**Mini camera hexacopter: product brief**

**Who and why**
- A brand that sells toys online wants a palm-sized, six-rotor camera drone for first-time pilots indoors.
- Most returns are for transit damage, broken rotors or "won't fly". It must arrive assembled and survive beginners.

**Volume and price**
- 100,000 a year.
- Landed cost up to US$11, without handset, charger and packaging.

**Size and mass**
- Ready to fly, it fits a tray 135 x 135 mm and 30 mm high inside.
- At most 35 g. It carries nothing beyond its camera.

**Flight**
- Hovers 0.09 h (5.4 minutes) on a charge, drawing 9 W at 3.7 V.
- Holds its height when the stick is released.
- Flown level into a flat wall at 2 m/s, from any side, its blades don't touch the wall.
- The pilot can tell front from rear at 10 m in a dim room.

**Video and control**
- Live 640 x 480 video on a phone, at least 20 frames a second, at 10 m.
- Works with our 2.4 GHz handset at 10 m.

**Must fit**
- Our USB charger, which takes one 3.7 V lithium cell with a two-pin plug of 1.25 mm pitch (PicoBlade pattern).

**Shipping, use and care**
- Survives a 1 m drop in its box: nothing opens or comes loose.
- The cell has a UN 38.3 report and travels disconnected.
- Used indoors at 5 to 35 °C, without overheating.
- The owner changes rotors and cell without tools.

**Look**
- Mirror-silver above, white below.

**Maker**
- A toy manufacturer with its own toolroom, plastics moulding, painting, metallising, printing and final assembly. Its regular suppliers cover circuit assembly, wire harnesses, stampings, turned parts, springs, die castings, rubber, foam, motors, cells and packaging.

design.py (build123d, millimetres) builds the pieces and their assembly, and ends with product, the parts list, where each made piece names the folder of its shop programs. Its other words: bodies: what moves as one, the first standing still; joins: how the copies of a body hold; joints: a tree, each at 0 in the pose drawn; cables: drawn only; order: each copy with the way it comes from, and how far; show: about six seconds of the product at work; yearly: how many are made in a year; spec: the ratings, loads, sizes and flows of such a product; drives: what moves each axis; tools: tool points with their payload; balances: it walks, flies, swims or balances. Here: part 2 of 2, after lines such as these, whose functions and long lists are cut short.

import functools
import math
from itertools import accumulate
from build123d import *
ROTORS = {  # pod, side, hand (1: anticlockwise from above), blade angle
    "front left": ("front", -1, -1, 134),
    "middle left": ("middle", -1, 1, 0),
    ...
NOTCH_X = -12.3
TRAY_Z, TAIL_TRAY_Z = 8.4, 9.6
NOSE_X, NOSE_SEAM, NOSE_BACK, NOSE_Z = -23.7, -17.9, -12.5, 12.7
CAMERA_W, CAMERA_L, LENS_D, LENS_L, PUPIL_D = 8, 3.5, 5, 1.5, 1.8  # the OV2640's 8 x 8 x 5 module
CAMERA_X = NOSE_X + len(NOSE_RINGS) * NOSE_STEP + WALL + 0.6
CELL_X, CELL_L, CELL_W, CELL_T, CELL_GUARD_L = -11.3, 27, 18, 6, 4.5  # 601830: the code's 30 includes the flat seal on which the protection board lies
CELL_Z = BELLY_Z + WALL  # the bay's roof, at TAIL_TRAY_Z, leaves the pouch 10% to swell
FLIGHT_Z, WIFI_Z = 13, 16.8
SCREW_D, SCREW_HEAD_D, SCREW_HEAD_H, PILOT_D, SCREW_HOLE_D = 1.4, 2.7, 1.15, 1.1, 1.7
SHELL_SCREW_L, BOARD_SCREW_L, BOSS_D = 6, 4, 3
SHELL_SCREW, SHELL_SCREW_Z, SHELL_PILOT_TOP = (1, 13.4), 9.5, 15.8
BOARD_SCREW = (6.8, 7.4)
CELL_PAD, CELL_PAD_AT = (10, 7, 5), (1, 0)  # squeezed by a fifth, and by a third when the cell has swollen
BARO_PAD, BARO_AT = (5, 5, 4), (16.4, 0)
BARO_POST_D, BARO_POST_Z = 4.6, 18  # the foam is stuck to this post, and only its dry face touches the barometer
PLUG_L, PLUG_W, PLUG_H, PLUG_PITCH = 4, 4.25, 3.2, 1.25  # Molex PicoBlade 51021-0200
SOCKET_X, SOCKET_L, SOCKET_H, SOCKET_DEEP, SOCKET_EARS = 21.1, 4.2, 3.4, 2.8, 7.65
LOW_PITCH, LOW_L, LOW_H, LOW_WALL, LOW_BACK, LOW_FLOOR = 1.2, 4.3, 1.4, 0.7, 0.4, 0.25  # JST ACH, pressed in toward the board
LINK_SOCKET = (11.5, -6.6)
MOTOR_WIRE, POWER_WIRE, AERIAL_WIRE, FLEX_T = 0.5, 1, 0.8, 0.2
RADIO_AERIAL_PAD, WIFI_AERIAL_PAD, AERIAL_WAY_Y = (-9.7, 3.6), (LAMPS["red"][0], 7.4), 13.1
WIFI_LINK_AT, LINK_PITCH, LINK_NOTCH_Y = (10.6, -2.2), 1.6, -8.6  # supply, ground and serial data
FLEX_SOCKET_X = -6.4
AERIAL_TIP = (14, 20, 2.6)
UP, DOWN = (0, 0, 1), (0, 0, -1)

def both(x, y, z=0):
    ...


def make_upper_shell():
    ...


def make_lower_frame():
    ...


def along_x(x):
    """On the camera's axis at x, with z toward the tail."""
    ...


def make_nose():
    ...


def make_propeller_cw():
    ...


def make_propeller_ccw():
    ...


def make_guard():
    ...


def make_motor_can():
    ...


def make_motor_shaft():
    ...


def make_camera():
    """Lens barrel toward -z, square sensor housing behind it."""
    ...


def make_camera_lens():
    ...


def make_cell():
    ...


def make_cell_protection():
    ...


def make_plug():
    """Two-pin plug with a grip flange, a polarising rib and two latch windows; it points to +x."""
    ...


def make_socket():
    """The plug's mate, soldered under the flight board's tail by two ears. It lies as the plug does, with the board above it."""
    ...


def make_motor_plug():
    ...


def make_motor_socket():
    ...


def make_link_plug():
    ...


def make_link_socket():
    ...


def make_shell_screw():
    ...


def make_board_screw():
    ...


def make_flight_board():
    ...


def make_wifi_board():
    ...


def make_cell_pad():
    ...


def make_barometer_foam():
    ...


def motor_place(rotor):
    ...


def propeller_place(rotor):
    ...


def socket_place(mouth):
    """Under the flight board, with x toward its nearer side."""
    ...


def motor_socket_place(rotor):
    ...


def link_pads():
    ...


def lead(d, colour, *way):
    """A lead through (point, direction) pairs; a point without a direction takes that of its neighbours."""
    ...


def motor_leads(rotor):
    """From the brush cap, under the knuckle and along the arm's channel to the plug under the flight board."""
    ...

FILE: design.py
def power_leads():
    """The cell's lead loops out from under the tail to its plug."""
    end, middle = CELL_X + CELL_L + CELL_GUARD_L, CELL_Z + CELL_T / 2
    for lane, colour in ((-1, "red"), (1, "black")):
        shift = -lane * PLUG_PITCH / 2
        pin = (PLUG_PLACE * Pos(0, -shift)).position
        yield lead(POWER_WIRE, colour, ((end, shift - 5.5, middle), (1, 0, 0)), ((25.6, shift - 4.4, 4.4),), ((30.4, shift - 0.4, 4.6),), ((30.6, shift + 1.8, 8.8),), ((26.4, shift + 0.6, 11.2),), (pin, (-1, 0, 0)))


def link_leads():
    """Three wires from the WiFi board turn round the flight board's edge to their plug."""
    low, turn = FLIGHT_Z - (LOW_FLOOR + LOW_H) / 2, 3.2 * MOTOR_WIRE
    high, left, right = low + 2 * turn, (0, -1, 0), (0, 1, 0)
    for k, (colour, (x0, y0)) in enumerate(zip(("red", "black", "yellow"), link_pads()), -1):
        x, y = LINK_SOCKET[0] + k * LOW_PITCH, LINK_NOTCH_Y + 0.8
        way = Vector(x - x0, y - y0).normalized()
        yield lead(MOTOR_WIRE, colour, ((x0, y0, high + turn), DOWN), (Vector(x0, y0, high) + way * turn, way), ((x, y, high), left), ((x, y - turn, low + turn), DOWN), ((x, y, low), right), ((x, LINK_SOCKET[1] + LOW_BACK, low), right))


def board_leads():
    """The camera's flex and the two quarter-wave aerials, which radiate below and beyond the metallised shell."""
    yield lead(FLEX_T, "#b8722e", ((CAMERA_X + CAMERA_L, 0, NOSE_Z), (1, 0, 0)), ((NOTCH_X - 0.6, 0, 14.8),), ((FLEX_SOCKET_X - 3.6, 0, WIFI_Z - 0.6), (1, 0, 0.1)), ((FLEX_SOCKET_X - 1.6, 0, WIFI_Z - 0.3), (1, 0, 0.1)))
    # WiFi: thin coax, screened until it has passed the flight board; its last 29 mm are the bare core in its sleeve, and hang out on the right
    (x, y), z, turn = WIFI_AERIAL_PAD, WIFI_Z - AERIAL_WIRE / 2, 3.4 * AERIAL_WIRE
    down = [((x, y, z), (0, 1, 0)), ((x, AERIAL_WAY_Y - turn, z), (0, 1, 0)), ((x, AERIAL_WAY_Y, z - turn), DOWN), ((x, AERIAL_WAY_Y, TRAY_Z - 0.4), DOWN)]
    yield lead(AERIAL_WIRE, "black", *down, ((x + 4, 15.8, 3.6), (1, 0.3, -0.1)), (AERIAL_TIP, (1, 0.22, -0.05)))
    # handset radio: a wire from the flight board's front edge, curled round the camera's pocket in the plastic nose, ahead of the cheeks
    (x, y), front = RADIO_AERIAL_PAD, CAMERA_X - 0.2
    curl = [((front, 1, 7), (0, -1, 0)), ((front, -4.4, 7.9),), ((front, -5.8, 10), UP), ((front, -5.8, 15.2), UP), ((front, -4.7, 17.3), (0, 1, 1))]
    yield lead(MOTOR_WIRE, "grey", ((x, y, FLIGHT_Z), DOWN), ((x - 1.6, y, 11.1), (-1, 0, -0.4)), ((-15, y + 0.3, 8.6),), ((front + 1.6, y, 7.5),), *curl)


CW, CCW = ([name for name, rotor in ROTORS.items() if rotor[2] == hand] for hand in (-1, 1))
PLUG_PLACE = Location((SOCKET_X - SOCKET_DEEP + PLUG_L, 0, FLIGHT_Z - SOCKET_H / 2), (0, 0, 180))

if __name__ == "__main__":
    can, shaft, guard = make_motor_can(), make_motor_shaft(), make_guard()
    propeller_cw, propeller_ccw = make_propeller_cw(), make_propeller_ccw()
    shell_screw, board_screw = make_shell_screw(), make_board_screw()
    motor_socket, motor_plug = make_motor_socket(), make_motor_plug()
    assembly = Compound(children=[
        Location() * make_upper_shell(),  # Upper shell-1
        Location() * make_lower_frame(),  # Lower frame-1
        Location() * make_nose(),  # Nose-1
        along_x(CAMERA_X) * make_camera(),  # Camera-1
        along_x(CAMERA_X) * make_camera_lens(),  # Camera lens-1
        Location() * guard,  # Guard-1
        *[motor_place(rotor) * can for rotor in CW],  # CW motor can
        *[motor_place(rotor) * shaft for rotor in CW],  # CW motor shaft
        *[propeller_place(rotor) * propeller_cw for rotor in CW],  # CW propeller
        *[motor_place(rotor) * can for rotor in CCW],  # CCW motor can
        *[motor_place(rotor) * shaft for rotor in CCW],  # CCW motor shaft
        *[propeller_place(rotor) * propeller_ccw for rotor in CCW],  # CCW propeller
        Pos(0, 0, FLIGHT_Z) * make_flight_board(),  # Flight board-1
        Pos(0, 0, WIFI_Z) * make_wifi_board(),  # WiFi board-1
        Pos(*BARO_AT, BARO_POST_Z - BARO_PAD[2]) * make_barometer_foam(),  # Barometer foam-1
        Pos(*CELL_PAD_AT, FLIGHT_Z - CELL_PAD[2]) * make_cell_pad(),  # Cell pad-1
        Pos(CELL_X, 0, CELL_Z) * make_cell(),  # Cell-1
        Pos(CELL_X, 0, CELL_Z) * make_cell_protection(),  # Cell protection-1
        PLUG_PLACE * make_plug(),  # Cell plug-1
        PLUG_PLACE * make_socket(),  # Power socket-1
        *[motor_socket_place(rotor) * motor_socket for rotor in ROTORS],  # Motor socket
        *[motor_socket_place(rotor) * motor_plug for rotor in ROTORS],  # Motor plug
        socket_place(LINK_SOCKET) * make_link_socket(),  # Link socket-1
        socket_place(LINK_SOCKET) * make_link_plug(),  # Link plug-1
        *[Location(spot, (180, 0, 0)) * shell_screw for spot in both(*SHELL_SCREW, SHELL_SCREW_Z)],  # Shell screw
        *[Location(spot, (180, 0, 0)) * board_screw for spot in both(*BOARD_SCREW, WIFI_Z)],  # Board screw
    ])

MOTOR = "coreless motor 6 x 12, shaft 0.8, 3.7 V, 17000 rpm a volt, 1.8 ohm"
CELL = "lithium polymer pouch cell 601830, 3.7 V, 220 mAh, 25C, with protection board and thermistor"
CAMERA = "camera module 640 x 480 with JPEG output (OV2640), 2.8 V and 1.2 V, fixed focus, on a 21-way flex"
MOTOR_SOCKET_COPIES, MOTOR_PLUG_COPIES = ([f"Motor {part}-{n}" for n in range(1, len(ROTORS) + 1)] for part in ("socket", "plug"))
SOCKETS, PLUGS = [*MOTOR_SOCKET_COPIES, "Link socket-1", "Power socket-1"], [*MOTOR_PLUG_COPIES, "Link plug-1", "Cell plug-1"]
COPIES = {rotor: {part: f"{hand} {part}-{n}" for part in ("motor can", "motor shaft", "propeller")} for hand, rotors in (("CW", CW), ("CCW", CCW)) for n, rotor in enumerate(rotors, 1)}

product = {
    "name": "Mini camera hexacopter",
    "yearly": 100000,
    "pieces": {
        "Upper shell": {"folder": "upper_shell", "material": "ABS", "finish": "chrome"},
        "Lower frame": {"folder": "lower_frame", "material": "ABS", "finish": "white plastic"},
        "Nose": {"folder": "nose", "material": "ABS", "finish": "black plastic"},
        "Guard": {"folder": "guard", "material": "PA6", "finish": "#efeee4 plastic"},
        "CW propeller": {"folder": "propeller_cw", "material": "PA6", "finish": "#5d6064 plastic"},
        "CCW propeller": {"folder": "propeller_ccw", "material": "PA6", "finish": "#efeee4 plastic"},
        "Flight board": {"folder": "flight_board", "material": "FR4", "finish": "green plastic"},
        "WiFi board": {"folder": "wifi_board", "material": "FR4", "finish": "black plastic"},
        "Cell pad": {"folder": "cell_pad", "material": "foam", "finish": "black foam"},
        "Barometer foam": {"folder": "barometer_foam", "material": "foam", "finish": "black foam"},
        "CW motor can": {"bought": MOTOR + ", clockwise", "material": "steel, nickel plated", "finish": "nickel", "grams": 1.33},
        "CW motor shaft": {"bought": MOTOR + ", clockwise", "material": "stainless steel", "finish": "steel", "grams": 0.07},
        "CCW motor can": {"bought": MOTOR + ", anticlockwise", "material": "steel, nickel plated", "finish": "nickel", "grams": 1.33},
        "CCW motor shaft": {"bought": MOTOR + ", anticlockwise", "material": "stainless steel", "finish": "steel", "grams": 0.07},
        "Camera": {"bought": CAMERA, "material": "plastic", "finish": "black plastic", "grams": 0.3},
        "Camera lens": {"bought": CAMERA, "material": "optical plastic", "finish": "#101838 plastic", "grams": 0.01},
        "Cell": {"bought": CELL, "material": "foil pouch, lithium polymer", "finish": "silver foil", "grams": 5.5},
        "Cell protection": {"bought": CELL, "material": "circuit board under tape", "finish": "#2c2a24 plastic", "grams": 0.4},
        "Cell plug": {"bought": "keyed plug, two pins at 1.25 (PicoBlade 51021-0200), crimped on AWG 26", "material": "nylon, tinned contacts", "finish": "white plastic", "grams": 0.04},
        "Power socket": {"bought": "keyed board socket, two pins at 1.25 (PicoBlade 53261-0271)", "material": "nylon, tinned contacts", "finish": "#d6c99c plastic", "grams": 0.1},
        "Motor plug": {"bought": "keyed plug, two pins at 1.2 (JST ACHR-02V-S), 2 A", "material": "nylon, gilt contacts", "finish": "white plastic", "grams": 0.02},
        "Motor socket": {"bought": "keyed board socket, two pins at 1.2 (JST BM02B-ACHSS), 2 A", "material": "nylon, gilt contacts", "finish": "white plastic", "grams": 0.03},
        "Link plug": {"bought": "keyed plug, three pins at 1.2 (JST ACHR-03V-S), 2 A", "material": "nylon, gilt contacts", "finish": "white plastic", "grams": 0.03},
        "Link socket": {"bought": "keyed board socket, three pins at 1.2 (JST BM03B-ACHSS), 2 A", "material": "nylon, gilt contacts", "finish": "white plastic", "grams": 0.04},
        "Shell screw": {"bought": f"TAPPING {SCREW_D}x{SHELL_SCREW_L}"},
        "Board screw": {"bought": f"TAPPING {SCREW_D}x{BOARD_SCREW_L}"},
    },
    "bodies": {"frame": ["Upper shell-1"], **{f"{rotor} rotor": [copy["motor shaft"], copy["propeller"]] for rotor, copy in COPIES.items()}},
    "joins": [
        ["Lower frame-1", "Upper shell-1", "snap"],
        ["Guard-1", "Upper shell-1", "snap"],
        ["Camera-1", "Nose-1", "glue"],
        ["Cell protection-1", "Cell-1", "glue"],  # the cell's maker welds it to the tabs and tapes it on
        ["Cell pad-1", "Flight board-1", "glue"],
        ["Barometer foam-1", "Upper shell-1", "glue"],
        ["Cell-1", "Lower frame-1", "snap"],
        *[[socket, "Flight board-1", "solder"] for socket in SOCKETS],
        *[[plug, socket, "press"] for plug, socket in zip(PLUGS, SOCKETS)],
        *[[copy["motor can"], "Upper shell-1", "press"] for copy in COPIES.values()],
        *[[copy["propeller"], copy["motor shaft"], "press"] for copy in COPIES.values()],
    ],
    "joints": [{"name": rotor, "type": "hinge", "on": "frame", "moves": f"{rotor} rotor", "at": list(motor_place(rotor).position), "axis": UP} for rotor in ROTORS],
    # Direct drive, 0.56 mN m an ampere: 0.3 mN m at 0.6 A; 0.45 mN m at 0.86 A while speeding up; 55,000 rpm lightly loaded.
    # With its propeller a motor gives about 9 gf at 3.7 V, and 7.5 gf at the 3.3 V that a half-full cell leaves it; hovering takes 5.5 gf and 0.2 mN m.
    "drives": [{"joint": rotor, "by": [copy["motor can"], copy["motor shaft"]], "rated": 0.0003, "peak": 0.00045, "speed": 55000 * 6, "brake": False} for rotor, copy in COPIES.items()],
    "tools": [{"on": "Camera-1", "at": [CAMERA_X - LENS_L, 0, NOSE_Z], "payload_kg": 0}],
    "balances": True,
    # VBAT   3.7 V from the cell, through its plug, J1 and the shunt R6: 2.6 A in hover, 3.9 A at full throttle, 5.5 A (the cell's limit) while all six motors speed up.
    #        The cell's protection board cuts a short, overcharge and deep discharge.
    #        U6 gives the controller the current (0.25 V an ampere): it holds the sum to 5.5 A, and stops the motors when a blocked one adds 1.5 A for 0.2 s.
    #        It also stops them on low voltage (SENSE) and on a lost signal; its firmware is no part of this design.
    # +3V0   flight board's regulator, 30 mA: controller, inertial sensor, barometer, current amplifier and radio, all on that board.
    # +2V8   WiFi board's step-down converter: 230 mA streaming (0.7 W with its loss), 500 mA at most. When VBAT sags it passes it straight on: 2.6 V at 5.5 A from a half-full cell.
    #        The WiFi chip works from 2.3 V and the camera from 2.5 V. VBAT comes by the three-wire link, whose yellow wire carries the phone's commands.
    # +1V2   a regulator on +2V8, 40 mA: the camera's core, by its flex. The camera's JPEG frames of 30 kB make 6 Mbit/s at 25 a second.
    # Motors 0.6 A each from VBAT, 0.86 A at the peak, switched on the low side by Q1 to Q6 (5.7 A) with freewheel diodes; two leads in each arm to the sockets J11 to J16; no brakes or encoders.
    "cables": [*(wire for rotor in ROTORS for wire in motor_leads(rotor)), *power_leads(), *link_leads(), *board_leads()],
    "order": [
        {"put": ["Upper shell-1"]},
        *[{"put": [copy["motor can"], copy["motor shaft"]], "from": DOWN, "travel": 20} for copy in COPIES.values()],
        {"put": ["Barometer foam-1"], "from": DOWN, "travel": 12},
        {"put": ["WiFi board-1"], "from": DOWN, "travel": 15},
        {"put": ["Board screw-1", "Board screw-2"], "from": DOWN, "travel": 15},
        {"group": "camera nose", "steps": [{"put": ["Nose-1"]}, {"put": ["Camera-1", "Camera lens-1"], "from": [1, 0, 0], "travel": 12}]},
        {"put": ["@camera nose"], "from": DOWN, "travel": 18},
        {"group": "flight board", "steps": [{"put": ["Flight board-1"]}, {"put": SOCKETS, "from": DOWN, "travel": 5}, {"put": ["Cell pad-1"], "from": DOWN, "travel": 5}]},
        {"put": ["@flight board"], "from": DOWN, "travel": 12},
        {"put": [*MOTOR_PLUG_COPIES, "Link plug-1"], "from": DOWN, "travel": 6},  # each comes on its lead; the shell lies on its back, so the sockets face up
        {"put": ["Lower frame-1"], "from": DOWN, "travel": 15},  # its four pads press the nose's ears against the shell's teeth
        {"put": ["Shell screw-1", "Shell screw-2"], "from": DOWN, "travel": 12},
        {"put": ["Cell-1", "Cell protection-1"], "path": [[0, 0, 0.5], [40, 0, 0]]},
        {"put": ["Cell plug-1"], "from": [1, 0, 0], "travel": 8},
        {"put": ["Guard-1"], "from": UP, "travel": 12},
        {"put": [copy["propeller"] for copy in COPIES.values()], "from": UP, "travel": 10},
    ],
    "show": [
        {"light": True, "seconds": 0.5},
        {"move": {name: 360 * rotor[2] for name, rotor in ROTORS.items()}, "seconds": 1.5},
        {"move": {name: 3600 * rotor[2] for name, rotor in ROTORS.items()}, "seconds": 4, "steady": True},
    ],
    "spec": {"size": [108, 120, 26.5], "grams": 30, "volts": 3.7, "watts": 9, "run_hours": 0.09},
}
